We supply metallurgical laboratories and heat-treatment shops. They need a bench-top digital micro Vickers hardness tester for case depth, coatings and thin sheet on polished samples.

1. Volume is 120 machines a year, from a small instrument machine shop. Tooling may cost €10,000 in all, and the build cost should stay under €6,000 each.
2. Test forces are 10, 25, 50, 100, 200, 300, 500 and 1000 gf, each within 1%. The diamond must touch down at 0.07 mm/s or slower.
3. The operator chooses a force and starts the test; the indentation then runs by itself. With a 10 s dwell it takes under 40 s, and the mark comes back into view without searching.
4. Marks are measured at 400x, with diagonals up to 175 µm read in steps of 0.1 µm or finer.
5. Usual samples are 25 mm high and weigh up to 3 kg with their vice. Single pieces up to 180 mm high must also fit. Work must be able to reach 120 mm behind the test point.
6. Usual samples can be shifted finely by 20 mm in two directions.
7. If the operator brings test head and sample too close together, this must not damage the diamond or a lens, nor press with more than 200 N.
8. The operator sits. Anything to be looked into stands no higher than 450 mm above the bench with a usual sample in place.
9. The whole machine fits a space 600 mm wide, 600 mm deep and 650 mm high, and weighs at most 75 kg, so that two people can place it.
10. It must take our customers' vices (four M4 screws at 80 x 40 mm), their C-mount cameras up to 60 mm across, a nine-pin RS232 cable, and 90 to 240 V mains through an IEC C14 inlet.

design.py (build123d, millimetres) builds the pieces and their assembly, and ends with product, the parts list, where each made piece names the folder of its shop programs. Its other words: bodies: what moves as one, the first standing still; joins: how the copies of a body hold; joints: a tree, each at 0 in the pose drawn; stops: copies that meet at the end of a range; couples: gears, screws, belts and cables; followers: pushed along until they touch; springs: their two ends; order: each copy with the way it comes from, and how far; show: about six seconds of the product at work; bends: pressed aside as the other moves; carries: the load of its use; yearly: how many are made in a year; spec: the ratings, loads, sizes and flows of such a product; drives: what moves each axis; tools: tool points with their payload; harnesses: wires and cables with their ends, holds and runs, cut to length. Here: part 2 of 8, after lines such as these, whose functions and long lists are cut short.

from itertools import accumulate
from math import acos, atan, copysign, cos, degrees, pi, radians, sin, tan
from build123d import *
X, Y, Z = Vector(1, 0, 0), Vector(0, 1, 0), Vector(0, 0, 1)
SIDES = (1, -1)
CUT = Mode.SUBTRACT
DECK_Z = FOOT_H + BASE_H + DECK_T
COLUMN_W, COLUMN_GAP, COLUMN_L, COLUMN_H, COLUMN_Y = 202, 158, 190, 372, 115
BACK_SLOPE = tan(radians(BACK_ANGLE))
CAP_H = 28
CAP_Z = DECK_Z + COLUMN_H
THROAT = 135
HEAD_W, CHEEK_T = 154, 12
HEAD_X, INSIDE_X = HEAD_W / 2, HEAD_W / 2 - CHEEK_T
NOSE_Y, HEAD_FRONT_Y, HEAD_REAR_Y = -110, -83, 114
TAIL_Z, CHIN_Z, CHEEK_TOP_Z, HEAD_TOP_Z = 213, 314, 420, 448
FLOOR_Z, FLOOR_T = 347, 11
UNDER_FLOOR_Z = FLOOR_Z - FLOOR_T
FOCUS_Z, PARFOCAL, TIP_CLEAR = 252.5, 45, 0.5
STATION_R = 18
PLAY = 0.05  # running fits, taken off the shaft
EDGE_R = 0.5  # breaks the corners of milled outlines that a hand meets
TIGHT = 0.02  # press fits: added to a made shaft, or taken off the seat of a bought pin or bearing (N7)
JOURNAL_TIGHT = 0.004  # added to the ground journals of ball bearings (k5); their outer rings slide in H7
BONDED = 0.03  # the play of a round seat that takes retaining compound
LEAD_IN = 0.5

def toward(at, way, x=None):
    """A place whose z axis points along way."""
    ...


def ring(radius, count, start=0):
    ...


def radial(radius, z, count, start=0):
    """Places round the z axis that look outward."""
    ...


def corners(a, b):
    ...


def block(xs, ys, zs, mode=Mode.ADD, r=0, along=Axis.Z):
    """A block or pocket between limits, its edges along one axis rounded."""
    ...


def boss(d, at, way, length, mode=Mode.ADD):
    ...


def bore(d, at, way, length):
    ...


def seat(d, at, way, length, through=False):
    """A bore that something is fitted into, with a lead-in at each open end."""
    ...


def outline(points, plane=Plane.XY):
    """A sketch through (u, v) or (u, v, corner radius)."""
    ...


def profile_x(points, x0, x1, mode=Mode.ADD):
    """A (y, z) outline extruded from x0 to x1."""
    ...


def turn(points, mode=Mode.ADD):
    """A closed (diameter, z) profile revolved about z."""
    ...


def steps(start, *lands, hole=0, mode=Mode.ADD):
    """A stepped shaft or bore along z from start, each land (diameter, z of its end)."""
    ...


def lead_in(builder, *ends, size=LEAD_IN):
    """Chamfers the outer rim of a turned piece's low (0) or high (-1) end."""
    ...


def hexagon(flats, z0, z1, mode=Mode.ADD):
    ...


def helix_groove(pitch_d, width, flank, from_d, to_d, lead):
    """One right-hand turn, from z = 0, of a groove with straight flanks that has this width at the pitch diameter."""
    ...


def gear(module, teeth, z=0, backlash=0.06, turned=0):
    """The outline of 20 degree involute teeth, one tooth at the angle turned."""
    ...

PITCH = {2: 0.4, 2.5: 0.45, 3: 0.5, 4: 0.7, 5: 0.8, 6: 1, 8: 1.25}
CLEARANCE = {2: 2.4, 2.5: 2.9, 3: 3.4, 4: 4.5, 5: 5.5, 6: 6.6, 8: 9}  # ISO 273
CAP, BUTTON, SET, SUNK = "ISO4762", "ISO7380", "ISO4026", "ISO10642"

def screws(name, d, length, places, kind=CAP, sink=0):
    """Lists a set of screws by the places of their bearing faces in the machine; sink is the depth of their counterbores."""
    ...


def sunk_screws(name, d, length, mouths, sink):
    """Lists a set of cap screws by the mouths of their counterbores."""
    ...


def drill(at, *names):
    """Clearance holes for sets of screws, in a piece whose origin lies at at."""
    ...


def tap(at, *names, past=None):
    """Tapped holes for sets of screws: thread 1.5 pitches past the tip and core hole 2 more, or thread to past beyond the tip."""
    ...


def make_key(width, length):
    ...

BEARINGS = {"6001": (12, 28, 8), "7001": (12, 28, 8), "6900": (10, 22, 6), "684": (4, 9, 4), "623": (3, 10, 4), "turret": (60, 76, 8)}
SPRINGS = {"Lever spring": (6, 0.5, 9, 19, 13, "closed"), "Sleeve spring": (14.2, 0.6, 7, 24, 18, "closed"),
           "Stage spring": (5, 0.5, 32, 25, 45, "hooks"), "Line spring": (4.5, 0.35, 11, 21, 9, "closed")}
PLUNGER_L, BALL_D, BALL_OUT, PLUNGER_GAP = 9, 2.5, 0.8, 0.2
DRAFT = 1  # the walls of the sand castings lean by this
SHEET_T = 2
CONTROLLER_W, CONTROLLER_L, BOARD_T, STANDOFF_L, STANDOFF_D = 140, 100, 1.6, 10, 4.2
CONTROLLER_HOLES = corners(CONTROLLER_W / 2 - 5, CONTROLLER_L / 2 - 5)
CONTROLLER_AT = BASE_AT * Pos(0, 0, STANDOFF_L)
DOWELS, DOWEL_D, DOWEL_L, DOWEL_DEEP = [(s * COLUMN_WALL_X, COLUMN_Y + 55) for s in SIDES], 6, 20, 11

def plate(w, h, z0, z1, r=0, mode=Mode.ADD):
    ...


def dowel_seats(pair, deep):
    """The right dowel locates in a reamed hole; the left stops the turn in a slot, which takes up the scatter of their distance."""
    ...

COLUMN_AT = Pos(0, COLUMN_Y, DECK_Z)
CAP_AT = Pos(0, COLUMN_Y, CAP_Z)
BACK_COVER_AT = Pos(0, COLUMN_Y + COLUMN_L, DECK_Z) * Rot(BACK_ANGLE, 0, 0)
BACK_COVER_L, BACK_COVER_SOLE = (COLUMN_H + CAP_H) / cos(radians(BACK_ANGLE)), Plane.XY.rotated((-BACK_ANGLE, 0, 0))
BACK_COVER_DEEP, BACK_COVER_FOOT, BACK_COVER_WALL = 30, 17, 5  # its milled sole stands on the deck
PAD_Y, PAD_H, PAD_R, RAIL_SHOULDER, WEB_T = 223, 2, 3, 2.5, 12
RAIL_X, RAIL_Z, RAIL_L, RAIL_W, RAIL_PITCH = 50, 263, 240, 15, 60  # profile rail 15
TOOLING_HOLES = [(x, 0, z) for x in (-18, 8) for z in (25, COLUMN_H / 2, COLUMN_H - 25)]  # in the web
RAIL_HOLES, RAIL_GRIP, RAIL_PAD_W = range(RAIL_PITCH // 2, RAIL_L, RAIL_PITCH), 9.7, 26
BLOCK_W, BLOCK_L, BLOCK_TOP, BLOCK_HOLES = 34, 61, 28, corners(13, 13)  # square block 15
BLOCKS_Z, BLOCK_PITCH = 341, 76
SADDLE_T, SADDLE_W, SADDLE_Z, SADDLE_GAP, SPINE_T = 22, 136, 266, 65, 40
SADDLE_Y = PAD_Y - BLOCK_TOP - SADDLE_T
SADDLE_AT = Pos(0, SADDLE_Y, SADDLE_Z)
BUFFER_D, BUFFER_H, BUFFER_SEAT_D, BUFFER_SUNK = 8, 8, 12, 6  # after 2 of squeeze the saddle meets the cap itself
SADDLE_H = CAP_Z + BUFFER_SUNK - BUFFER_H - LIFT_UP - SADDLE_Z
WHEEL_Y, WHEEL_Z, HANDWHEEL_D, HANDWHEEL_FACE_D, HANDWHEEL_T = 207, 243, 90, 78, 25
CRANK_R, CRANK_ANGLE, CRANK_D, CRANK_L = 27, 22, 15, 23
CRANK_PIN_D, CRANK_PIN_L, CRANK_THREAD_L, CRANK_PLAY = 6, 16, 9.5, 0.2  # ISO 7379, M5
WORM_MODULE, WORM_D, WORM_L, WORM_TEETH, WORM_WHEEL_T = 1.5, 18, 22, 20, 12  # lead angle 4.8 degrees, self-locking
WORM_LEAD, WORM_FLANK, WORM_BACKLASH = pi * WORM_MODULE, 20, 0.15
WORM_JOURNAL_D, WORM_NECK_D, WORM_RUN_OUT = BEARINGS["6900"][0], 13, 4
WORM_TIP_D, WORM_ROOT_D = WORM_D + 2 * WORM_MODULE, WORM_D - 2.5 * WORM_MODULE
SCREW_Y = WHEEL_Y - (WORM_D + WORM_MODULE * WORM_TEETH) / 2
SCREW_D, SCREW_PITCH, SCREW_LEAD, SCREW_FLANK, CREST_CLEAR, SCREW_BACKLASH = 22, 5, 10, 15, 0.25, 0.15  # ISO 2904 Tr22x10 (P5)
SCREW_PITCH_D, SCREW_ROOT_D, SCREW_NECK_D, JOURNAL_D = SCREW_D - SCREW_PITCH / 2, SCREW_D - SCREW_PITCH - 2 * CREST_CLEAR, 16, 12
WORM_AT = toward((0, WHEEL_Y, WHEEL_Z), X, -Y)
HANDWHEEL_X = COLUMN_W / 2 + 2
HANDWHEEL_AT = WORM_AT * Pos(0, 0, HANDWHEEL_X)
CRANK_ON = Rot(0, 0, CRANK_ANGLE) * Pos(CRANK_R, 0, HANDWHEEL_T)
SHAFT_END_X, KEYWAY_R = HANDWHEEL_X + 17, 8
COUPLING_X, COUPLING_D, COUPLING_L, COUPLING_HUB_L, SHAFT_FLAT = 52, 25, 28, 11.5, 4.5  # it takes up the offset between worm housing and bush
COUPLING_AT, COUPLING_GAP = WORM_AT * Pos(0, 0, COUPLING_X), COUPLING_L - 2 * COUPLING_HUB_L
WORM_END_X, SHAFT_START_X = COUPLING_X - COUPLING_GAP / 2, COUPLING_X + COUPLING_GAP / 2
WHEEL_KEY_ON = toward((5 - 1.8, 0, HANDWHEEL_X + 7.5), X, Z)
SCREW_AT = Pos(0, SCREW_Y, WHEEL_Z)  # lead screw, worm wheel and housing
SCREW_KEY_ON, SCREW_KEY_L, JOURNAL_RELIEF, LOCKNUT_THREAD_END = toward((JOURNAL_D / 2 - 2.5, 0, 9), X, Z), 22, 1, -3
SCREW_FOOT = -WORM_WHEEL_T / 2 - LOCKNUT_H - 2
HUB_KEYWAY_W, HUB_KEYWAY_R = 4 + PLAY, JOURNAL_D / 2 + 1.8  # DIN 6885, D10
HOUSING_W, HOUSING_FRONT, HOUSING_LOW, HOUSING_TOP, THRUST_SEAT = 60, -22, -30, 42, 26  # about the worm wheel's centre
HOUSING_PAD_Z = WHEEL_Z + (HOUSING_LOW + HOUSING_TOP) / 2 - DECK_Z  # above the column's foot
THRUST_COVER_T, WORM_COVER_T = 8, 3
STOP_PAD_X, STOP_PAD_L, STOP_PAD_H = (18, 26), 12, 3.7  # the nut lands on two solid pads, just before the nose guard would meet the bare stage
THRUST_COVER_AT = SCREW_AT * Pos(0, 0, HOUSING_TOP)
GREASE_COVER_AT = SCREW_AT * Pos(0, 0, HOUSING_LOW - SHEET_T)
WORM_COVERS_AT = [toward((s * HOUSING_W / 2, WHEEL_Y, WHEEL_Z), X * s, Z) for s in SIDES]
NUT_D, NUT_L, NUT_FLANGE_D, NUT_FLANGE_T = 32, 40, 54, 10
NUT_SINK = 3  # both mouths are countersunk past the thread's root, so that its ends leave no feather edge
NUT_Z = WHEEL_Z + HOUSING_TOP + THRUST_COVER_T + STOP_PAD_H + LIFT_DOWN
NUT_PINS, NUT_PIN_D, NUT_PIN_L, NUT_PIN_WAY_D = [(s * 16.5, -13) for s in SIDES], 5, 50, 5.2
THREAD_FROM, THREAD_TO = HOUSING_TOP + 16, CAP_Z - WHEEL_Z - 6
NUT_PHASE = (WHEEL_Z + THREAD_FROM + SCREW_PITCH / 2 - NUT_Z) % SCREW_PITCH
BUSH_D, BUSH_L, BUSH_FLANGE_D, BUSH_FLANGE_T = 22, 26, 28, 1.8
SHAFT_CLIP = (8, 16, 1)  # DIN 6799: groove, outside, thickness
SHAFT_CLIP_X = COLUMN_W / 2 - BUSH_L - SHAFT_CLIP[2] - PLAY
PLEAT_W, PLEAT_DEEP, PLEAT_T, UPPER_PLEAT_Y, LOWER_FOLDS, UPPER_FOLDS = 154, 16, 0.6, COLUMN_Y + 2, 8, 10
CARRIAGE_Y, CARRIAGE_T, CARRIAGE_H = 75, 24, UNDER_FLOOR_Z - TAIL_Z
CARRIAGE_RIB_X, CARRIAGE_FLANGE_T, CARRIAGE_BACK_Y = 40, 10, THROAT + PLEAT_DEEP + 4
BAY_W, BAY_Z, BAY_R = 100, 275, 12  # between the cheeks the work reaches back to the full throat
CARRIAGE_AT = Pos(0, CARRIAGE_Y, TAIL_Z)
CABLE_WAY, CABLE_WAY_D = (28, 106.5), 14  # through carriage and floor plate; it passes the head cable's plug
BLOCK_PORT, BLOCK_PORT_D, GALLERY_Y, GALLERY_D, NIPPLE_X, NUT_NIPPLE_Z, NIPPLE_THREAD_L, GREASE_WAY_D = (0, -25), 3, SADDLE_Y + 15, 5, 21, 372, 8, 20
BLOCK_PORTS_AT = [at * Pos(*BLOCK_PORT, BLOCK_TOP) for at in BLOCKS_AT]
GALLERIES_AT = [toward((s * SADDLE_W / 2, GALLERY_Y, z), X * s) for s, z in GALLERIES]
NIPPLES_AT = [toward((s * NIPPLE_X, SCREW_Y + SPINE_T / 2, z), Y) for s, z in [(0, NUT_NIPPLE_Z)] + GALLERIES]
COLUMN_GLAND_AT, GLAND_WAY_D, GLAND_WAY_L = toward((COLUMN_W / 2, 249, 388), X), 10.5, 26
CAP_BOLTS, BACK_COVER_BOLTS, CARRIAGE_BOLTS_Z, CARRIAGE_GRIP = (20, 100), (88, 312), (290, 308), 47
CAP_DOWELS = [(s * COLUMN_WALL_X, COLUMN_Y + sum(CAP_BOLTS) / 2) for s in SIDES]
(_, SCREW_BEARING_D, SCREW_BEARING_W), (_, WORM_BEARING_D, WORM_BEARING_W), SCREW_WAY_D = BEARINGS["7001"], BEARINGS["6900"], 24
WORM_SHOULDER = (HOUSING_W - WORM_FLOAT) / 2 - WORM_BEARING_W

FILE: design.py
screws("Gallery plug", 6, 6, GALLERIES_AT, SET)
sunk_screws("Carriage screw", 6, 60, [toward((s * RAIL_X, CARRIAGE_Y, z), -Y) for s in SIDES for z in CARRIAGE_BOLTS_Z], SADDLE_Y - CARRIAGE_GRIP - CARRIAGE_Y)
screws("Coupling screw", 4, 8, [COUPLING_AT * toward((COUPLING_D / 2, 0, s * (COUPLING_L - COUPLING_HUB_L) / 2), X) for s in SIDES], SET)
sunk_screws("Handwheel screw", 4, 10, [HANDWHEEL_AT * Pos(0, 0, HANDWHEEL_T)], 4.5)


def column_channels(stock=0):
    """Makes an H section of the column: two uprights with draft, and the web with its pads for rails and worm housing."""
    web, inner = PAD_Y + PAD_H - COLUMN_Y, COLUMN_GAP / 2
    for mouth, floor in ((-10, web), (COLUMN_L + 10, web + WEB_T)):
        narrow = inner - abs(floor - mouth) * tan(radians(1.5 * DRAFT))
        extrude(outline([(inner, mouth), (narrow, floor, 6), (-narrow, floor, 6), (-inner, mouth)], Plane.XY.offset(COLUMN_H / 2)), amount=COLUMN_H, both=True, mode=CUT)
    with BuildSketch(Plane.XZ.offset(-web)) as pads:
        with Locations([(s * RAIL_X, RAIL_Z + RAIL_L / 2 - DECK_Z) for s in SIDES]):
            RectangleRounded(RAIL_PAD_W, RAIL_L + 6, 5)
        with Locations((0, HOUSING_PAD_Z)):
            RectangleRounded(HOUSING_W + 4, HOUSING_TOP - HOUSING_LOW + 4, 5)
    extrude(pads.sketch, amount=PAD_H + RAIL_SHOULDER + stock, taper=15)
    fillet([edge for face in faces().filter_by(Axis.Y).filter_by_position(Axis.Y, web - 1, web + 1) for root in face.inner_wires() for edge in root.edges()], PAD_R)


def make_column():
    with BuildPart() as column:
        profile_x([(0, 0), (COLUMN_L, 0), (COLUMN_L - COLUMN_H * BACK_SLOPE, COLUMN_H), (0, COLUMN_H)], -COLUMN_W / 2, COLUMN_W / 2)
        column_channels()
        block((-RAIL_X - RAIL_W, RAIL_X + RAIL_W / 2), (0, PAD_Y - COLUMN_Y), (0, COLUMN_H), CUT)  # leaves the shoulder that the right rail is laid against
        bore(BUSH_D, (COLUMN_W / 2, WHEEL_Y - COLUMN_Y, WHEEL_Z - DECK_Z), -X, 28)
        with Locations(COLUMN_AT.inverse() * COLUMN_GLAND_AT):
            steps(-GLAND_WAY_L, (GLAND_WAY_D, -11), (12, 0), mode=CUT)
        for x, y in DOWELS:
            bore(DOWEL_D - TIGHT, (x, y - COLUMN_Y, 0), Z, DOWEL_DEEP)
        with Locations([(x, y - COLUMN_Y, COLUMN_H) for x, y in CAP_DOWELS]):
            turn([(0, 0), (DOWEL_D - TIGHT, 0), (DOWEL_D - TIGHT, -DOWEL_DEEP), (0, -DOWEL_DEEP - 0.2 * DOWEL_D)], CUT)
        with Locations(TOOLING_HOLES):
            bore(CLEARANCE[8], (0, 0, 0), Y, COLUMN_L)
        with Locations([COLUMN_AT.inverse() * at for at in NIPPLES_AT if at.position.Z > BLOCKS_Z]):
            bore(GREASE_WAY_D, (0, 0, 0), Z, COLUMN_L)
        tap(COLUMN_AT, "Column screw", "Cap screw", "Back cover screw", "Arm screw", "Swing stop screw", "Clip screw", "Loop clip screw")
        tap(COLUMN_AT, "Rail screw", "Housing screw", past=5)
    return column.part


def make_cap():
    back = COLUMN_L - COLUMN_H * BACK_SLOPE
    with BuildPart() as cap:
        profile_x([(0, 0), (back, 0), (back - CAP_H * BACK_SLOPE, CAP_H), (0, CAP_H)], -COLUMN_W / 2, COLUMN_W / 2)
        chamfer(cap.edges().group_by(Axis.Z)[-1].sort_by(Axis.Y)[:3], 1)
        fillet(cap.edges().filter_by(Axis.Z), EDGE_R)
        with Locations((0, SCREW_Y - COLUMN_Y)):
            seat(SCREW_BEARING_D, (0, 0, 0), Z, SCREW_BEARING_W + 1)  # bearing 6001 floats in H7
            bore(SCREW_WAY_D - 1, (0, 0, 0), Z, SCREW_BEARING_W + 3)
        with Locations([(s * RAIL_X, SCREW_Y - COLUMN_Y) for s in SIDES]):
            steps(0, (BUFFER_SEAT_D, BUFFER_SUNK), (3, BUFFER_SUNK + 6), (2.5, BUFFER_SUNK + 8), mode=CUT)
        with Locations((0, -COLUMN_Y)):
            dowel_seats(CAP_DOWELS, DOWEL_DEEP)
        drill(CAP_AT, "Cap screw")
    return cap.part


def back_cover_room(stock=0):
    deep = BACK_COVER_DEEP - BACK_COVER_WALL
    with BuildPart() as room:
        section = outline([(82, 0), (81, 14, 6), (70, deep, 6), (-70, deep, 6), (-81, 14, 6), (-82, 0)], BACK_COVER_SOLE)
        extrude(Pos(0, 0, -stock) * section, amount=BACK_COVER_L - BACK_COVER_WALL + stock, dir=Z)
        fillet(room.faces().sort_by(Axis.Z)[-1].edges().sort_by(Axis.Y)[1:], 3)
        with Locations(BACK_COVER_SOLE):
            block((-COLUMN_W, COLUMN_W), (BACK_COVER_FOOT - BACK_COVER_WALL, COLUMN_L), (-COLUMN_H, COLUMN_H), CUT)
    return room.part


def back_cover_body(stock=0):
    """The outside of the back cover, with stock under its sole."""
    half, deep = COLUMN_W / 2, BACK_COVER_DEEP
    with BuildPart() as body:
        section = outline([(half, 0), (half - 0.2, 2), (half - deep + 2, deep, 5), (deep - 2 - half, deep, 5), (0.2 - half, 2), (-half, 0)], BACK_COVER_SOLE)
        extrude(Pos(0, 0, -stock) * section, amount=BACK_COVER_L + stock, dir=Z)
        with Locations(BACK_COVER_SOLE):
            block((-half, half), (BACK_COVER_FOOT, COLUMN_L), (-COLUMN_H, COLUMN_H), CUT)
    return body.part


def make_back_cover():
    with BuildPart() as cover:
        add(back_cover_body())
        add(back_cover_room(), mode=CUT)
        drill(BACK_COVER_AT, "Back cover screw")
    return cover.part


def rail_section(length, start, grow=0, mode=Mode.ADD):
    half = [(7.5, 0), (7.5, 4), (5, 6.5), (5, 9), (7.5, 11.5 - grow), (7.5, 13.5), (6, RAIL_W + grow)]
    points = [(x + grow, z) for x, z in half] + [(-x - grow, z) for x, z in reversed(half)]
    extrude(outline(points, Plane.XZ.offset(-start)), amount=length, dir=Y, mode=mode)


def make_rail():
    with BuildPart() as rail:
        rail_section(RAIL_L, 0)
        with Locations([(0, y) for y in RAIL_HOLES]):
            steps(0, (CLEARANCE[4], RAIL_GRIP), (7.5, RAIL_W), mode=CUT)
    return rail.part


def make_rail_block():
    with BuildPart() as runner:
        plate(BLOCK_W, 40, 4.3, BLOCK_TOP)
        plate(BLOCK_W - 1, BLOCK_L, 4.3, BLOCK_TOP - 1)  # end caps with wipers
        rail_section(BLOCK_L, -BLOCK_L / 2, 0.02, CUT)
        with Locations(BLOCK_PORT):  # the top grease port with its sealing ring, as far as the ducts of the end cap
            boss(2 * BLOCK_PORT_D, (0, 0, BLOCK_TOP), -Z, 1)
            bore(BLOCK_PORT_D, (0, 0, BLOCK_TOP), -Z, 6)
        with Locations(BLOCK_HOLES):
            bore(4, (0, 0, BLOCK_TOP), -Z, 6)
    return runner.part


def make_saddle():
    half, axis, flange = SADDLE_W / 2, SCREW_Y - SADDLE_Y, NUT_Z + NUT_FLANGE_T - SADDLE_Z
    with BuildPart() as saddle:
        block((-half, half), (0, SADDLE_T), (0, SADDLE_H))
        block((-NUT_FLANGE_D / 2, NUT_FLANGE_D / 2), (axis - SPINE_T / 2, axis + SPINE_T / 2), (flange, SADDLE_H))  # spine round the nut
        block((-SADDLE_GAP / 2, SADDLE_GAP / 2), (0, SADDLE_T), (-10, flange), CUT, 5.2, Axis.Y)
        seat(NUT_D, (0, axis, flange), Z, NUT_L - NUT_FLANGE_T + 1)
        bore(SCREW_WAY_D, (0, axis, flange), Z, SADDLE_H)  # grease chamber over the nut, filled through the nipple
        with Locations(NUT_PINS):
            bore(NUT_PIN_WAY_D, (0, axis, flange), Z, NUT_PIN_L - NUT_FLANGE_T + 2)
        with Locations(SADDLE_AT.inverse() * NIPPLES_AT[0]):
            bore(6, (0, 0, 0), -Z, SPINE_T / 2)
        with Locations([SADDLE_AT.inverse() * at for at in NIPPLES_AT[1:]]):
            steps(-SPINE_T / 2, (GALLERY_D, -NIPPLE_THREAD_L), (6, 0), mode=CUT)
        with Locations([SADDLE_AT.inverse() * at for at in GALLERIES_AT]):
            bore(GALLERY_D, (0, 0, 0), -Z, half - NIPPLE_X - 0.5)
        with Locations([SADDLE_AT.inverse() * at for at in BLOCK_PORTS_AT]):
            bore(BLOCK_PORT_D, (0, 0, 0), Z, SADDLE_Y + SADDLE_T - GALLERY_Y)
        drill(SADDLE_AT, "Saddle screw")
        tap(SADDLE_AT, "Gallery plug", "Carriage screw")
    return saddle.part


def make_grease_nipple():
    with BuildPart() as nipple:  # DIN 71412 A, M6
        turn([(2, -5.5), (6, -5.5), (6, 3), (4.5, 4.5), (4.5, 6), (6.5, 7.5), (6.5, 8.2), (4, 10), (2, 10)])
        hexagon(7, 0, 3)
        bore(2, (0, 0, 0), Z, 3)
    return nipple.part


def make_carriage():
    length, ledge, step = SADDLE_Y - CARRIAGE_Y, CARRIAGE_BACK_Y - CARRIAGE_Y, SADDLE_Z + 14 - TAIL_Z
    with BuildPart() as carriage:
        profile_x([(0, 0), (ledge, 0), (ledge, step), (length, step), (length, CARRIAGE_H), (0, CARRIAGE_H)], -INSIDE_X, INSIDE_X)
        # two ribs reach back to the saddle, two flanges carry the pleated covers
        block((-CARRIAGE_RIB_X, CARRIAGE_RIB_X), (CARRIAGE_T, length), (BAY_Z - TAIL_Z + CARRIAGE_FLANGE_T, CARRIAGE_H - CARRIAGE_FLANGE_T), CUT, BAY_R, Axis.Y)
        block((-BAY_W / 2, BAY_W / 2), (0, THROAT - CARRIAGE_Y), (-2 * BAY_R, BAY_Z - TAIL_Z), CUT, BAY_R, Axis.Y)
        block((-CARRIAGE_RIB_X, CARRIAGE_RIB_X), (ledge, length), (0, CARRIAGE_H), CUT)
        bore(CABLE_WAY_D, (CABLE_WAY[0], CABLE_WAY[1] - CARRIAGE_Y, CARRIAGE_H), -Z, CARRIAGE_FLANGE_T + 4)
        drill(CARRIAGE_AT, "Carriage screw")
        tap(CARRIAGE_AT, "Tail screw", "Floor screw", "Clip screw")
    return carriage.part


def make_worm_housing():
    with BuildPart() as housing:
        block((-HOUSING_W / 2, HOUSING_W / 2), (HOUSING_FRONT, PAD_Y - SCREW_Y), (HOUSING_LOW, HOUSING_TOP))
        steps(HOUSING_LOW, (36, THRUST_SEAT - 6), (SCREW_WAY_D, THRUST_SEAT), mode=CUT)
        seat(SCREW_BEARING_D, (0, 0, HOUSING_TOP), -Z, HOUSING_TOP - THRUST_SEAT)  # two bearings 7001, H7
        seat(WORM_BEARING_D, (-HOUSING_W / 2, WHEEL_Y - SCREW_Y, 0), X, HOUSING_W, through=True)  # two bearings 6900, H7
        drill(SCREW_AT, "Housing screw")
        tap(SCREW_AT, "Thrust cover screw", "Grease cover screw", "Worm cover screw")
    return housing.part


def make_thrust_cover():
    with BuildPart() as cover:
        plate(HOUSING_W, -2 * HOUSING_FRONT, 0, THRUST_COVER_T, 3)
        bore(SCREW_WAY_D, (0, 0, 0), Z, THRUST_COVER_T)
        for s in SIDES:
            block([s * x for x in STOP_PAD_X], (-STOP_PAD_L / 2, STOP_PAD_L / 2), (0, THRUST_COVER_T + STOP_PAD_H), r=1)
        drill(THRUST_COVER_AT, "Thrust cover screw")
    return cover.part


def make_grease_cover():
    with BuildPart() as cover:
        plate(44, -2 * HOUSING_FRONT, 0, SHEET_T, 3)
        drill(GREASE_COVER_AT, "Grease cover screw")
    return cover.part


def make_worm_cover():
    with BuildPart() as cover:
        plate(42, 25, 0, WORM_COVER_T, 12)
        bore(19, (0, 0, 0), Z, WORM_COVER_T)
        drill(WORM_COVERS_AT[0], "Worm cover screw")
    return cover.part


def relief(d, z):
    """The grinding relief of a journal, from z upward."""
    steps(z, (d + 1, z + JOURNAL_RELIEF), hole=d - 0.5, mode=CUT)


def make_lead_screw():
    foot, top, run_out = SCREW_FOOT, CAP_Z - WHEEL_Z, (SCREW_D - SCREW_NECK_D) / 2
    end, journal = top + SCREW_BEARING_W + 1, JOURNAL_D + JOURNAL_TIGHT
    groove = helix_groove(SCREW_PITCH_D, SCREW_PITCH / 2 + SCREW_BACKLASH, SCREW_FLANK, SCREW_ROOT_D, SCREW_D + 0.6, SCREW_LEAD)
    with BuildPart() as screw:  # M12 x 1 at the foot
        turn([(0, foot), (JOURNAL_D - 1.5, foot), (JOURNAL_D, foot + 1), (JOURNAL_D, THRUST_SEAT), (journal, THRUST_SEAT), (journal, HOUSING_TOP),
              (SCREW_NECK_D, HOUSING_TOP), (SCREW_NECK_D, THREAD_FROM - run_out), (SCREW_D, THREAD_FROM), (SCREW_D, THREAD_TO), (SCREW_NECK_D, THREAD_TO + run_out),
              (SCREW_NECK_D, top), (journal, top), (journal, end), (0, end)])
        lead_in(screw, -1)
        for z in (THRUST_SEAT - JOURNAL_RELIEF, HOUSING_TOP - JOURNAL_RELIEF, top):
            relief(JOURNAL_D, z)
        add([Pos(0, 0, z) * groove for z in range(THREAD_FROM - SCREW_LEAD - SCREW_PITCH, THREAD_TO + SCREW_PITCH, SCREW_PITCH)], mode=CUT)
        add(SCREW_KEY_ON * make_key(4 - TIGHT, SCREW_KEY_L), mode=CUT)  # DIN 6885, P9
    return screw.part


def make_lift_nut():
    core = SCREW_D - SCREW_PITCH
    groove = helix_groove(SCREW_PITCH_D, SCREW_PITCH / 2, -SCREW_FLANK, core - 0.6, SCREW_D + 2 * CREST_CLEAR, SCREW_LEAD)
    with BuildPart() as nut:
        steps(0, (NUT_FLANGE_D, NUT_FLANGE_T), (NUT_D - PLAY, NUT_L), hole=core)
        chamfer(nut.edges().filter_by(GeomType.CIRCLE).group_by(SortBy.RADIUS)[0], NUT_SINK)
        lead_in(nut, -1)
        plate(NUT_FLANGE_D + 2, SPINE_T, 0, NUT_L, mode=Mode.INTERSECT)
        with Locations(NUT_PINS):
            bore(NUT_PIN_D - TIGHT, (0, 0, 0), Z, NUT_FLANGE_T)
        add([Pos(0, 0, NUT_PHASE + z) * groove for z in range(-SCREW_LEAD - SCREW_PITCH, NUT_L + SCREW_PITCH, SCREW_PITCH)], mode=CUT)
    return nut.part


def make_worm_wheel():
    twist = degrees(WORM_WHEEL_T * (WORM_MODULE / WORM_D) / (WORM_MODULE * WORM_TEETH / 2))
    with BuildPart() as wheel:
        teeth = gear(WORM_MODULE, WORM_TEETH, -WORM_WHEEL_T / 2, WORM_BACKLASH, 90 - twist / 2)
        add(Solid.extrude_linear_with_rotation(teeth, (0, 0, -WORM_WHEEL_T / 2), Z * WORM_WHEEL_T, twist))
        steps(WORM_WHEEL_T / 2, (22, THRUST_SEAT - 8), (18, THRUST_SEAT))
        bore(JOURNAL_D, (0, 0, THRUST_SEAT), -Z, 40)
        block((0, HUB_KEYWAY_R), (-HUB_KEYWAY_W / 2, HUB_KEYWAY_W / 2), (-WORM_WHEEL_T, THRUST_SEAT), CUT)
    return wheel.part


def make_worm_shaft():
    end, journal, seat = HOUSING_W / 2, WORM_JOURNAL_D + JOURNAL_TIGHT, WORM_JOURNAL_D - PLAY
    half = [(WORM_TIP_D, WORM_L / 2), (WORM_NECK_D, WORM_L / 2 + WORM_RUN_OUT), (WORM_NECK_D, WORM_SHOULDER), (journal, WORM_SHOULDER)]
    groove = helix_groove(WORM_D, WORM_LEAD / 2, WORM_FLANK, WORM_ROOT_D, WORM_TIP_D + 0.6, WORM_LEAD)
    with BuildPart() as shaft:  # the nitrided worm runs out on a cone at each end
        turn([(0, -end), (journal, -end), *[(d, -z) for d, z in reversed(half)], *half, (journal, end), (seat, end + LEAD_IN), (seat, WORM_END_X), (0, WORM_END_X)])
        lead_in(shaft, 0, -1)
        for z in (-WORM_SHOULDER - JOURNAL_RELIEF, WORM_SHOULDER):
            relief(WORM_JOURNAL_D, z)
        for k in range(-4, 4):
            add(Pos(0, 0, k * WORM_LEAD) * groove, mode=CUT)
        coupling_flat(WORM_END_X - COUPLING_HUB_L)
    return shaft.part


def coupling_flat(z):
    block((SHAFT_FLAT, WORM_JOURNAL_D), (-WORM_JOURNAL_D, WORM_JOURNAL_D), (z, z + COUPLING_HUB_L), CUT)


def make_handwheel_shaft():
    with BuildPart() as shaft:
        steps(SHAFT_START_X, (WORM_JOURNAL_D - PLAY, SHAFT_END_X))
        lead_in(shaft, 0, -1)
        steps(SHAFT_CLIP_X, (WORM_JOURNAL_D, SHAFT_CLIP_X + SHAFT_CLIP[2] + PLAY), hole=SHAFT_CLIP[0], mode=CUT)
        coupling_flat(SHAFT_START_X)
        add(WHEEL_KEY_ON * make_key(3 - TIGHT, 8), mode=CUT)  # DIN 6885, P9
        tap(WORM_AT, "Handwheel screw")
    return shaft.part


def make_coupling():
    with BuildPart() as coupling:
        steps(-COUPLING_L / 2, (COUPLING_D, -COUPLING_GAP / 2), (COUPLING_D - 1, COUPLING_GAP / 2), (COUPLING_D, COUPLING_L / 2))
        for s in SIDES:
            bore(WORM_JOURNAL_D, (0, 0, s * COUPLING_GAP / 2), Z * s, COUPLING_HUB_L)
        tap(COUPLING_AT, "Coupling screw", past=1)
    return coupling.part


def make_shaft_bush():
    with BuildPart() as bush:
        turn([(WORM_JOURNAL_D, -BUSH_L), (BUSH_D - 1, -BUSH_L), (BUSH_D + 3 * TIGHT, 1.5 - BUSH_L), (BUSH_D + 3 * TIGHT, 0), (BUSH_FLANGE_D, 0),
              (BUSH_FLANGE_D, BUSH_FLANGE_T), (WORM_JOURNAL_D, BUSH_FLANGE_T)])
    return bush.part


def make_handwheel():
    with BuildPart() as wheel:
        turn([(0, 0), (HANDWHEEL_D - 2, 0), (HANDWHEEL_D, 1), (HANDWHEEL_D, 9), (HANDWHEEL_FACE_D, 19), (HANDWHEEL_FACE_D, HANDWHEEL_T - 1),
              (HANDWHEEL_FACE_D - 2, HANDWHEEL_T), (0, HANDWHEEL_T)])
        bore(WORM_JOURNAL_D, (0, 0, 0), Z, SHAFT_END_X - HANDWHEEL_X)
        with BuildSketch(), Locations((KEYWAY_R / 2, 0)):  # keyway, milled
            SlotOverall(KEYWAY_R, 3)
        extrude(amount=12, mode=CUT)
        with Locations(CRANK_ON):
            steps(-CRANK_THREAD_L - 4, (5 - PITCH[5], -CRANK_THREAD_L - 1.5), (5, 0), mode=CUT)
        drill(HANDWHEEL_AT, "Handwheel screw")
    return wheel.part


def make_crank_handle():
    with BuildPart() as handle:  # turns freely on its pin
        steps(CRANK_PLAY, (CRANK_D, CRANK_L))
        lead_in(handle, -1, size=1)
        steps(0, (CRANK_PIN_D + CRANK_PLAY, CRANK_PIN_L - CRANK_PLAY), (10.5, CRANK_L), mode=CUT)
    return handle.part


def make_crank_pin():
    top = CRANK_PIN_L + 4.5
    with BuildPart() as pin:  # ISO 7379
        steps(-CRANK_THREAD_L, (5, 0), (CRANK_PIN_D, CRANK_PIN_L), (10, top))
        lead_in(pin, 0, -1)
        hexagon(3, top - 2.5, top, CUT)
    return pin.part


def make_buffer():
    with BuildPart() as buffer:
        steps(-5, (3, 0), (BUFFER_D, BUFFER_H))
    return buffer.part


def make_pleats(length, folds):
    """A flat pleated way cover with a stiff strip at each end."""
    front = [((PLEAT_DEEP - 2 * PLEAT_T) * (k % 2), 1 + k * (length - 2) / (2 * folds)) for k in range(2 * folds + 1)]
    with BuildPart() as pleats:
        profile_x(front + [(y + 2 * PLEAT_T, z) for y, z in reversed(front)], -PLEAT_W / 2, PLEAT_W / 2)
        for z in (0, length - 1):
            block((-PLEAT_W / 2, PLEAT_W / 2), (0, PLEAT_DEEP), (z, z + 1))
    return pleats.part


# ---------------------------------------------------------------- head: sizes of turret, loading gear and force selector
FLOOR_AT = Pos(0, 0, FLOOR_Z)
FLOOR_FRONT_Y, FLOOR_REAR_Y = -25, HEAD_REAR_Y - 2
BEAM_WAY_W, BEAM_WAY_L, BEAM_WAY_H = 12, 12, 3.5
TRAY_Z, TRAY_T, TRAY_WALL, OPTICS_Z = 307, 10, 8.5, 320
TRAY_AT = Pos(0, STATION_R, TRAY_Z)
RIGHT_CHEEK_AT, LEFT_CHEEK_AT = (Pos(s * INSIDE_X, 0, TAIL_Z) for s in SIDES)
TAIL_Y, KNEE_Y, KNEE_Z = 72, 40, 297
FRONT_COVER_AT, NOSE_LAND, NOSE_R = Pos(0, HEAD_FRONT_Y, CHIN_Z), 0.5, 2
NOSE_X = HEAD_X - (HEAD_FRONT_Y - NOSE_Y - NOSE_LAND)  # 45 degree bevels
TOP_COVER_AT = Pos(0, 0, CHEEK_TOP_Z)
COVER_DOWELS_AT = [toward((s * (INSIDE_X + 4), HEAD_FRONT_Y - 3.5, 410), Y) for s in SIDES]
COVER_DOWEL_D, COVER_DOWEL_L, HEAD_BACK_T = 3, 10, 1.5
HEAD_BACK_AT = toward((0, FLOOR_REAR_Y + HEAD_BACK_T, UNDER_FLOOR_Z), -Y, X)
HEAD_BOARD_W, HEAD_BOARD_H, HEAD_BOARD_HOLES = 110, 40, [(s * 50, y) for s in SIDES for y in (-15, 2)]
HEAD_BOARD_PLUGS = {"turret motor": (-20, 15), "load motor": (-38, 15), "lamp": (-41, -14), "left station": (-49, 15), "right station": (44, 15),
                    "cam home": (41, 0), "cam load": (31, 0), "dial": (31, 7), "eyepiece": (29, 15), "controller": (37, -10.5)}
HEAD_BOARD_ON = Pos(0, 75)
HEAD_BOARD_AT = HEAD_BACK_AT * HEAD_BOARD_ON * Pos(0, 0, STANDOFF_L)
GROMMET_AT, GROMMET_D, GROMMET_LIP = toward((-HEAD_X, 90, 398), -X), 8, 1.5  # its hole passes the lamp's plug
BRIDGE_W, BRIDGE_SLOT_W, BRIDGE_X = 3, 2, 59  # in the head's back a tie goes through two slots and round the bridge between them
BRIDGES = {"head cable": (CABLE_WAY[0], 19), "right low": (BRIDGE_X, 24), "right middle": (BRIDGE_X, 54), "right high": (BRIDGE_X, 72),
           "left low": (-BRIDGE_X, 24), "left high": (-BRIDGE_X, 72)}

# turret: z = 0 is the shoulder of the objectives
TURRET_Z = FOCUS_Z + PARFOCAL
TURRET_AT = Pos(0, STATION_R, TURRET_Z)
TURRET_D, FLANGE_T, DRUM_TOP = 88, 8.5, TRAY_Z + TRAY_T - TURRET_Z
RING_BORE, RING_D, RING_W = BEARINGS["turret"]
RING_NIP = 0.15  # both rings stand proud of their seats, so that gear and retainer clamp them
RING_SEAT = DRUM_TOP + RING_NIP - RING_W
RING_SHOULDER_D, RING_LIP_D, GEAR_SPIGOT_D = 64, 72, 10
STATIONS = (0, 90, 180)
STATION_40, STATION_TIP, STATION_10 = (Rot(0, 0, -a) * Pos(0, -STATION_R) for a in STATIONS)
RMS_D, RMS_PITCH, RMS_L = 20.32, 25.4 / 36, 4.5  # RMS objective thread
WORKING_40, WORKING_10, FRONT_CELL_D, FRONT_CELL_L, REAR_CELL_D = 0.6, 7, 4, 5, 9  # the objectives' working distances and lens cells
SHROUD_TOP_D, SHROUD_LOW_D, SHROUD_H, SHROUD_WALL, SCALLOPS, SCALLOP_D, SCALLOP_DEEP = 96, 86, 41, 3, 18, 8, 0.8
SHROUD_LOW, SHROUD_SLANT = FLANGE_T - SHROUD_H, Vector((SHROUD_TOP_D - SHROUD_LOW_D) / 2, 0, SHROUD_H)
SCALLOP_ENDS = [Vector((SHROUD_LOW_D + SCALLOP_D) / 2 - SCALLOP_DEEP, 0, SHROUD_LOW) + SHROUD_SLANT * share for share in (-0.05, 0.8)]
TURRET_MODULE, TURRET_BACKLASH, TURRET_TEETH, PINION_TEETH, GEAR_HUB, GEAR_T = 1, 0.08, 80, 18, 3, 4
TURRET_GEAR_AT = TURRET_AT * Pos(0, 0, DRUM_TOP + RING_NIP)
MOTOR_BEARING = 180 - degrees(atan(3 / 4))
TURRET_MOTOR = (Pos(0, STATION_R, FLOOR_Z) * Rot(0, 0, MOTOR_BEARING) * Pos(TURRET_MODULE * (TURRET_TEETH + PINION_TEETH) / 2, 0)).position
TURRET_MOTOR_AT = Pos(TURRET_MOTOR)

MOTOR_W, MOTOR_L, MOTOR_HOLES, MOTOR_PILOT_D, MOTOR_SHAFT_D, MOTOR_GRIP = 42, 34, corners(15.5, 15.5), 22, 5, 6.5  # NEMA 17
PINION_HUB_D, PINION_L, PRISM_WAY_D, LIGHT_WAY_D = 14, 14, 20, 8.5
PRISM_W, PRISM_BED, PRISM_BED_DEEP, PRISM_BED_CLEAR, PRISM_BED_R = 10, (-10, 7), 1, 0.06, 1.6  # each prism is cemented into a milled bed, in line with its station
TURRET_PRISMS_AT = [TURRET_AT * at * Pos(0, 0, DRUM_TOP - PRISM_BED_DEEP) for at in (STATION_40, STATION_10)]
PINION_AT = Pos(TURRET_MOTOR.X, TURRET_MOTOR.Y, TURRET_GEAR_AT.position.Z + GEAR_HUB)
RETAINER_AT = TRAY_AT * Pos(0, 0, TRAY_T + RING_NIP)
# a leaf without play presses a ball with 9 N into a cone at each station, and seats the turret with 0.25 N m or more against 0.1 of bearing drag;
# the motor then rests in the middle of the backlash; the track is greased
DETENT_R, DETENT_ANGLE, DETENT_BALL_D, DETENT_SINK, DETENT_CONE = 42, 15, 4, 0.75, 90
DETENT_DEEP = DETENT_SINK + DETENT_BALL_D / 2 * (1 / sin(radians(DETENT_CONE / 2)) - 1)
DETENTS_ON = [Rot(0, 0, DETENT_ANGLE - a) * Pos(DETENT_R, 0, FLANGE_T) for a in STATIONS]
DETENT_BALL_AT = TURRET_AT * DETENTS_ON[0] * Pos(0, 0, DETENT_BALL_D / 2 - DETENT_SINK)
LEAF_T, LEAF_W, LEAF_ARM, LEAF_TIP, LEAF_FOOT, LEAF_EYE, LEAF_HOLES = 0.8, 5, 30, 3, 11, 3, (2.5, 8)
LEAF_BEND, LEAF_BEND_R, LEAF_PRESET, LEAF_CLEAR = 5, 4, 3.5, 0.5
LEAF_ARM_ON = Rot(0, -LEAF_BEND, 0)
LEAF_BALL_ON = LEAF_ARM_ON * Pos(-LEAF_ARM, 0, -(DETENT_BALL_D ** 2 - LEAF_EYE ** 2) ** 0.5 / 2)
LEAF_AT = DETENT_BALL_AT * Rot(0, 0, 90) * Pos(-LEAF_BALL_ON.position)
# two sensors read two holes in the steel gear: the left alone is 40x, both the indenter, the right alone 10x
INDEX_R, INDEX_D, INDEX_DEEP, INDEX_ANGLE = 33, 7, 3, 225
STATION_SENSORS_ON = [Rot(0, 0, INDEX_ANGLE + a) * Pos(INDEX_R, 0) for a in STATIONS[:2]]
INDEX_HOLES_ON = [Rot(0, 0, INDEX_ANGLE - a) * Pos(INDEX_R, 0) for a in STATIONS[:2]]
SENSOR_D, SENSOR_L, SENSOR_GAP = 5, 25, 0.5  # M5 x 0.5, sure to switch within 0.65 of steel

# indenter cartridge: z = 0 is the turret's underside
CARTRIDGE_AT = TURRET_AT * STATION_TIP
BODY_D, BODY_LOW, BODY_TOP, BODY_FLANGE_D, JEWEL_D, JEWEL_L = 10, -20.5, 32, 15, 5, 2
BODY_FLANGE_T, KEEPER_D, KEEPER_T, GUARD_D, GUARD_LAP, SLEEVE_D, SLEEVE_ROOF = 3, 26.5, 4.5, 15, 8, 16, 1.5
ROD_D, ROD_LOW, SLEEVE_LOW, SLEEVE_TOP, ROD_CAP_D, ROD_CAP_T, ROD_NECK = 3, -31.5, 14, 35.8, 2, 1.5, 2.5
ROD_LAPPED, JEWEL_SEAT = ROD_D - 0.005, JEWEL_D - TIGHT / 2  # each rod is lapped to its pair of jewels, until it falls through them by its own weight
SKIRT_D, SLEEVE_WELL_D, SLEEVE_WELL_Z, SLEEVE_RECESS_D, SLEEVE_RIM = 12.5, 16, DRUM_TOP - 8, 8, SLEEVE_TOP + ROD_CAP_T
BODY_NECK_D, GUARD_PROUD = 11.5, 0.1  # the guard reaches below the parked diamond and the 40x, and bears on the body's shoulder
LENS_GUARD_D, LENS_MOUTH_D = 26, 8  # each objective has a guard of its own, level with the cartridge's; its mouth clears the nose of the 40x
TIP, INDENTER_L, SHANK_L = TIP_CLEAR - PARFOCAL, 7, 6
COLLAR_AT, COLLAR_D, COLLAR_T = CARTRIDGE_AT * Pos(0, 0, BODY_LOW), 9, 5
HOLDER_AT, HOLDER_GAP = CARTRIDGE_AT * Pos(0, 0, TIP + INDENTER_L), 0.5  # the holder stands clear of the collar, so that the diamond rises and falls with the rod
HOLDER_L = BODY_LOW - COLLAR_T - HOLDER_GAP - TIP - INDENTER_L
GUIDE_PIN_ON, GUIDE_SLOT, GUIDE_FLOOR = Pos(0, 3.75, BODY_LOW - 3), 1.1, 3
COLLAR_RECESS_D, COLLAR_RECESS = 3.2, 1
FINGER_X, FINGER_L, FINGER_GAP, FOOT_GAP = 6.5, 20, 0.3, 0.5  # each finger is a set screw: turned down through the cup until the rod stirs, then back by the gap, and locked

LEVER_ARM, LEVER_W, LEVER_H, LEVER_Z = 46, 10, 8, FLOOR_Z + 8
LEVER_AT = Pos(0, LEVER_ARM, LEVER_Z)
LEVER_HEAD_W, LEVER_HEAD_L = 20, 10
FINGERS_AT = [Pos(s * FINGER_X, 0, TURRET_Z + SLEEVE_RIM + FINGER_GAP) for s in SIDES]  # they push the sleeve on both sides of its axis
PIVOT_BLOCK_AT, PIVOT_SEAT_D = Pos(0, LEVER_ARM, FLOOR_Z), BEARINGS["684"][1] + BONDED  # the outer rings slide to their places, and are bonded there
PIVOT_BLOCK_W, PIVOT_BLOCK_L, PIVOT_BLOCK_H, PIVOT_BLOCK_HOLES, SHIM_T = 26, 24, 14, corners(9.5, 8.5), 0.5
PIVOT_D, ROLLER_PIN_D, FINGER_D, FORK_W, FORK_R = BEARINGS["684"][0], BEARINGS["623"][0], 3, 5, 2.2
LEVER_SPRING_AT, LEVER_SPRING_SEAT = Pos(0, LEVER_ARM + 33, FLOOR_Z - 7), SPRINGS["Lever spring"][0] + 0.5
GUIDE_BUSH_D, GUIDE_BUSH_L = 6, 4
LOCK_Y, CUP_LOCK_X, PARK_X, PARK_Y, PARK_CLEAR = LEVER_ARM + 26, -12, 10.5, 72, 7.2  # where the transport screws hold lever and emptied cup down, and where they are kept in use
SPACER_D, SPACER_BORE, LOCK_STOP_L, LOCK_STOP_GAP = 5, 3.2, 6, 0.2  # the lever's screw is tightened against a spacer, and spares pivot and cross pin
LOCK_STOP_AT = Pos(0, LOCK_Y, LEVER_Z - LEVER_H / 2 - LOCK_STOP_GAP - LOCK_STOP_L)
CAM_D, CAM_T, CAM_THROW, CAM_HUB_D, CAM_INDEX_R, ROLLER_D = 24, 4, 0.75, 10, 8, 10
CAM_Y, CAM_Z = 2 * LEVER_ARM, LEVER_Z + ROLLER_D / 2 + CAM_D / 2 + CAM_THROW
CAM_AT = toward((0, CAM_Y, CAM_Z), X, Y)
CREEP_FROM, CREEP_TO = 80, 130  # degrees; here the cam turns at 3.5 degrees a second, so that diamond (94) and weights (109) land at under 0.05 mm/s
LOAD_MOTOR_X, LOAD_BRACKET_T, SENSOR_BRACKET_X, SENSOR_BRACKET_T = -13, 4, 8, 5
STAND_HALF, STAND_FOOT_T, LOAD_PILOT_D, LOAD_SHAFT_D, LOAD_BOLT_R, CAM_HUB_L = 14, 5, 7, 4, 8.5, 8
MOTOR_BRACKET_HOLES, SENSOR_BRACKET_HOLES = [(-8, s * 8) for s in SIDES], [(10, -8), (10, 1)]
LOAD_MOTOR_AT = CAM_AT * Pos(0, 0, LOAD_MOTOR_X)
MOTOR_BRACKET_AT, SENSOR_BRACKET_AT = Pos(LOAD_MOTOR_X, CAM_Y, FLOOR_Z), Pos(SENSOR_BRACKET_X, CAM_Y, FLOOR_Z)
STATION_SENSORS_AT = [TURRET_GEAR_AT * at * Pos(0, 0, GEAR_HUB + GEAR_T + SENSOR_GAP) for at in STATION_SENSORS_ON]
CAM_SENSORS_AT = [CAM_AT * Pos(s * CAM_INDEX_R, 0, CAM_T / 2 + SENSOR_GAP) for s in SIDES]
STATION_NUTS_AT = [Pos(0, STATION_R, FLOOR_Z) * at for at in STATION_SENSORS_ON]
CAM_NUTS_AT = [CAM_AT * Pos(s * CAM_INDEX_R, 0, SENSOR_BRACKET_X + SENSOR_BRACKET_T) for s in SIDES]

# force selector: the rod weighs 10 g, the shaft 15 g, and each disc makes the next force
DIAL_Y, DIAL_Z, DIAL_D, DIAL_L, DIAL_PLACES = 48, 403.5, 40, 22, 8
DIAL_SCALE_D, TICK_D, TICK_L, DIAL_GRIP = 37, 1, 4, (DIAL_D, 48, DIAL_L / 2, DIAL_L)
DIAL_BORE_L, DIAL_DIP_D, DIAL_DIP = 13, 10, 3
DIAL_TICKS = ring(DIAL_SCALE_D / 2 + 0.3, DIAL_PLACES, 180 / DIAL_PLACES)
DIAL_AXIS = toward((0, DIAL_Y, DIAL_Z), X, Y)
DIAL_AT = DIAL_AXIS * Pos(0, 0, HEAD_X + 0.5)
DIAL_INDEX_AT, DIAL_INDEX_DEEP = DIAL_AXIS * Rot(0, 0, 180 - 180 / DIAL_PLACES) * Pos((DIAL_D + TICK_L) / 2, 0, HEAD_X), 0.3  # the ticks are read against it

DIAL_TURN = 360 - 360 / DIAL_PLACES
DIAL_PIN_D, DIAL_PIN_L, DIAL_PIN_R, DIAL_GROOVE_W, DIAL_GROOVE_DEEP = 4, 12, 13, 4.5, 2.5  # the dial's own stop keeps the hand's force off the gears
DIAL_PIN_AT = DIAL_AT * Rot(0, 0, -180 / DIAL_PLACES) * Pos(DIAL_PIN_R, 0, DIAL_GROOVE_DEEP - 0.3 - DIAL_PIN_L)
# its gears, rack, cup and discs
FINE_MODULE, FINE_BACKLASH, DIAL_TEETH, SELECTOR_TEETH, RACK_TEETH, SPINDLE_D = 0.5, 0.04, 20, 60, 32, 6
SELECTOR_BEARING = -degrees(atan(4 / 3))
SELECTOR_ON = Rot(0, 0, SELECTOR_BEARING) * Pos(FINE_MODULE * (DIAL_TEETH + SELECTOR_TEETH) / 2, 0) * Rot(0, 0, -SELECTOR_BEARING)
SELECTOR_AXIS = DIAL_AXIS * SELECTOR_ON
BRACKET_X, BRACKET_W, INNER_WALL, OUTER_WALL, END_PLAY = 16, 32, 6, 8, 0.1
DIAL_BRACKET_AT, BRACKET_SPAN, BRACKET_FOOT_T, BRACKET_HOLES = Pos(BRACKET_X, DIAL_Y, FLOOR_Z), (-6, 22), 12, [(15, 0), (15, 16)]
DIAL_SHAFT_AT = DIAL_AXIS * Pos(0, 0, BRACKET_X + BRACKET_W + END_PLAY)
SELECTOR_GEAR_AT = DIAL_SHAFT_AT * SELECTOR_ON
DETENT_DISC_AT = DIAL_AXIS * Pos(0, 0, BRACKET_X + BRACKET_W - OUTER_WALL - END_PLAY)
DIAL_DETENT_R, DETENT_DISC_D, DETENT_DISC_T, DETENT_HUB_D, DETENT_DISC_L = 11, 28, 5, 14, 11
DIAL_PLUNGER_AT = DETENT_DISC_AT * Pos(0, DIAL_DETENT_R, PLUNGER_GAP)
DIAL_SENSOR_AT = DIAL_AXIS * Pos(0, 0, BRACKET_X + INNER_WALL)
DIAL_SENSOR_D, DIAL_ROTOR = 14, (8.5, 11, 5)  # hub, disc, length
SPINDLE_FLAT, SENSOR_FLAT_ANGLE, DIAL_JOURNAL_D = 2.5, 90, 5  # the inner journal lies within the flat, so that the sensor's D bore slides on over it
CUP_STEP = pi * FINE_MODULE * RACK_TEETH * DIAL_TEETH / SELECTOR_TEETH / DIAL_PLACES
CUP_TRAVEL, CUP_SPARE, STEP_CLEAR = (DIAL_PLACES - 1) * CUP_STEP, 0.5, 1.6
DISCS = [(25, 34), (50, 42), (100, 50), (100, 58), (200, 66), (500, 74)]  # grams, diameter
GUIDE_D, DISC_BORE, SEAT_D, SEAT_T, STAINLESS = 4, 4.8, 20, 1.7, 7.9e-3
SHAFT_D = GUIDE_D - PLAY
DISC_CONE, DISC_SINK = 1.5, 1  # a parked disc sinks by its chamfer into a cone of the cup, which centres it clear of the shaft
DISC_T = [(grams / STAINLESS + pi / 2 * DISC_CONE ** 2 * (d - 2 * DISC_CONE / 3)) / (pi / 4 * (d * d - DISC_BORE ** 2)) for grams, d in DISCS]
CUP_Z, CUP_FLOOR, CUP_D, CUP_LOW_D, CUP_SHOULDER, CUP_H, LID_T = FLOOR_Z + 13.5, 3, 88, 66, 23.5, 63.5, 2
CUP_HOLE_D, CUP_MOUTH_D = 16, DISCS[-1][1] + 2
CUP_AT = Pos(0, 0, CUP_Z)
SEAT_Z = CUP_Z + CUP_FLOOR + STEP_CLEAR + len(DISCS) * CUP_STEP
DISC_Z = list(accumulate([SEAT_Z + SEAT_T] + DISC_T[:-1]))
SHAFT_Z, SHAFT_L = TURRET_Z + SLEEVE_TOP + ROD_CAP_T + FOOT_GAP, 108
CROSS_PIN_D, CROSS_PIN_Z, SEAT_CLIP = 2, LEVER_Z + 2.5, (3.2, 7, 0.6)  # DIN 6799: groove, outside, thickness
CROSS_PIN_SEAT = CROSS_PIN_D - TIGHT / 2
VEE = CROSS_PIN_Z - LEVER_Z - CROSS_PIN_D / 2 ** 0.5
POST_X, POST_D, POST_COLLAR_D, POST_FLATS, POST_STUD_D, POST_STUD_L, EAR_W, EAR_H = 51, 8, 13, 11, 6, 10, 15, 60
CUP_BUSH_D, CUP_BUSH_L, EAR_SLOT_L, EAR_CLEAR_D, POST_WASHER = 10, 8, 10, 10.5, (12, 4.3, 1)  # ISO 3547 bushes, made oversize for an H7 seat; ISO 7093
CUP_BUSHES_AT = [CUP_AT * Pos(POST_X, 0, z) for z in (0, EAR_H - CUP_BUSH_L)]
POSTS_AT = [Pos(s * POST_X, 0, FLOOR_Z) for s in SIDES]
POST_H = CUP_Z - FLOOR_Z + EAR_H + CUP_TRAVEL + CUP_SPARE
RACK_Y, RACK_W, RACK_T, RACK_FACE, RACK_LOW, RACK_TOP, RACK_BOLT = 42, 24, 4, 6, -20, 11, (8, 6)
LID_SPIGOT_H, LID_BOLT_R, FINGER_HOLE_D, FINGER_HOLE_R = 1.5, 40.5, 12, 22
RACK_LINE, RACK_GAPS = SELECTOR_AXIS.position.Y - FINE_MODULE * RACK_TEETH / 2 - RACK_Y, [k * pi * FINE_MODULE for k in range(-12, 4)]
RACK_AT = Pos(0, RACK_Y, SELECTOR_AXIS.position.Z)

# places of the head's screws
CHEEK_BOLTS_Y, TAIL_BOLTS_Z, COVER_SINK = (-18, 27), range(232, 323, 45), 6
FLOOR_BOLT_X, FLOOR_BOLT_Y, TRAY_BOLTS_Y, TOP_BOLTS_Y, BACK_BOLT_X = 44, CARRIAGE_Y + 10, (-5, 50), (-62, 98), 57
FRONT_BOLT_X, FRONT_BOLT_Z, TRAY_LIP_T = 46, 327, 6
RETAINER_D, RETAINER_BOLT_R, GEAR_BOLT_R, KEEPER_BOLT_R = 99, 45, 24, 10.7

sunk_screws("Cheek screw", 5, 16, [toward((s * HEAD_X, y, FLOOR_Z - FLOOR_T / 2), X * s) for s in SIDES for y in CHEEK_BOLTS_Y], COVER_SINK)
sunk_screws("Tail screw", 5, 16, [toward((s * HEAD_X, CARRIAGE_Y + CARRIAGE_T / 2, z), X * s) for s in SIDES for z in TAIL_BOLTS_Z], COVER_SINK)
sunk_screws("Floor screw", 5, 16, [Pos(s * FLOOR_BOLT_X, FLOOR_BOLT_Y, FLOOR_Z) for s in SIDES], FLOOR_T / 2)
screws("Tray screw", 4, 35, [toward((s * (INSIDE_X - TRAY_WALL / 2), y, TRAY_Z), -Z) for s in SIDES for y in TRAY_BOLTS_Y])
screws("Front cover screw", 4, 14, [toward((s * FRONT_BOLT_X, HEAD_FRONT_Y + TRAY_LIP_T, FRONT_BOLT_Z), Y) for s in SIDES])
sunk_screws("Top cover screw", 4, 30, [Pos(s * (HEAD_X - CHEEK_T / 2), y, HEAD_TOP_Z) for s in SIDES for y in TOP_BOLTS_Y], COVER_SINK)
screws("Head back screw", 3, 8, [HEAD_BACK_AT * toward((s * BACK_BOLT_X, FLOOR_T / 2, 0), -Z) for s in SIDES], BUTTON)
screws("Board screw", 3, 8, [at * Pos(x, y, BOARD_T) for at, holes in ((CONTROLLER_AT, CONTROLLER_HOLES), (HEAD_BOARD_AT, HEAD_BOARD_HOLES)) for x, y in holes])
screws("Retainer screw", 3, 8, [RETAINER_AT * Pos(0, 0, SHEET_T) * p for p in ring(RETAINER_BOLT_R, 6)], BUTTON)
sunk_screws("Turret gear screw", 3, 10, [TURRET_GEAR_AT * Pos(0, 0, GEAR_HUB + GEAR_T) * p for p in ring(GEAR_BOLT_R, 4, 45)], 3.5)
screws("Leaf screw", 2, 5, [LEAF_AT * toward((x, 0, 0), -Z) for x in LEAF_HOLES])
screws("Shroud screw", 3, 4, [TURRET_AT * p for p in radial(TURRET_D / 2 + 3, FLANGE_T / 2, 3, 30)], SET, 2)
screws("Turret motor screw", 3, 10, [TURRET_MOTOR_AT * toward((x, y, -MOTOR_GRIP), -Z) for x, y in MOTOR_HOLES], sink=FLOOR_T - MOTOR_GRIP)
screws("Pinion screw", 3, 5, [PINION_AT * toward((PINION_HUB_D / 2, 0, (GEAR_T + 1 + PINION_L) / 2), X)], SET, 1)
screws("Ring screw", 2, 8, [CARTRIDGE_AT * Pos(0, 0, -KEEPER_T) * p * Rot(180, 0, 0) for p in ring(KEEPER_BOLT_R, 3, -90)])
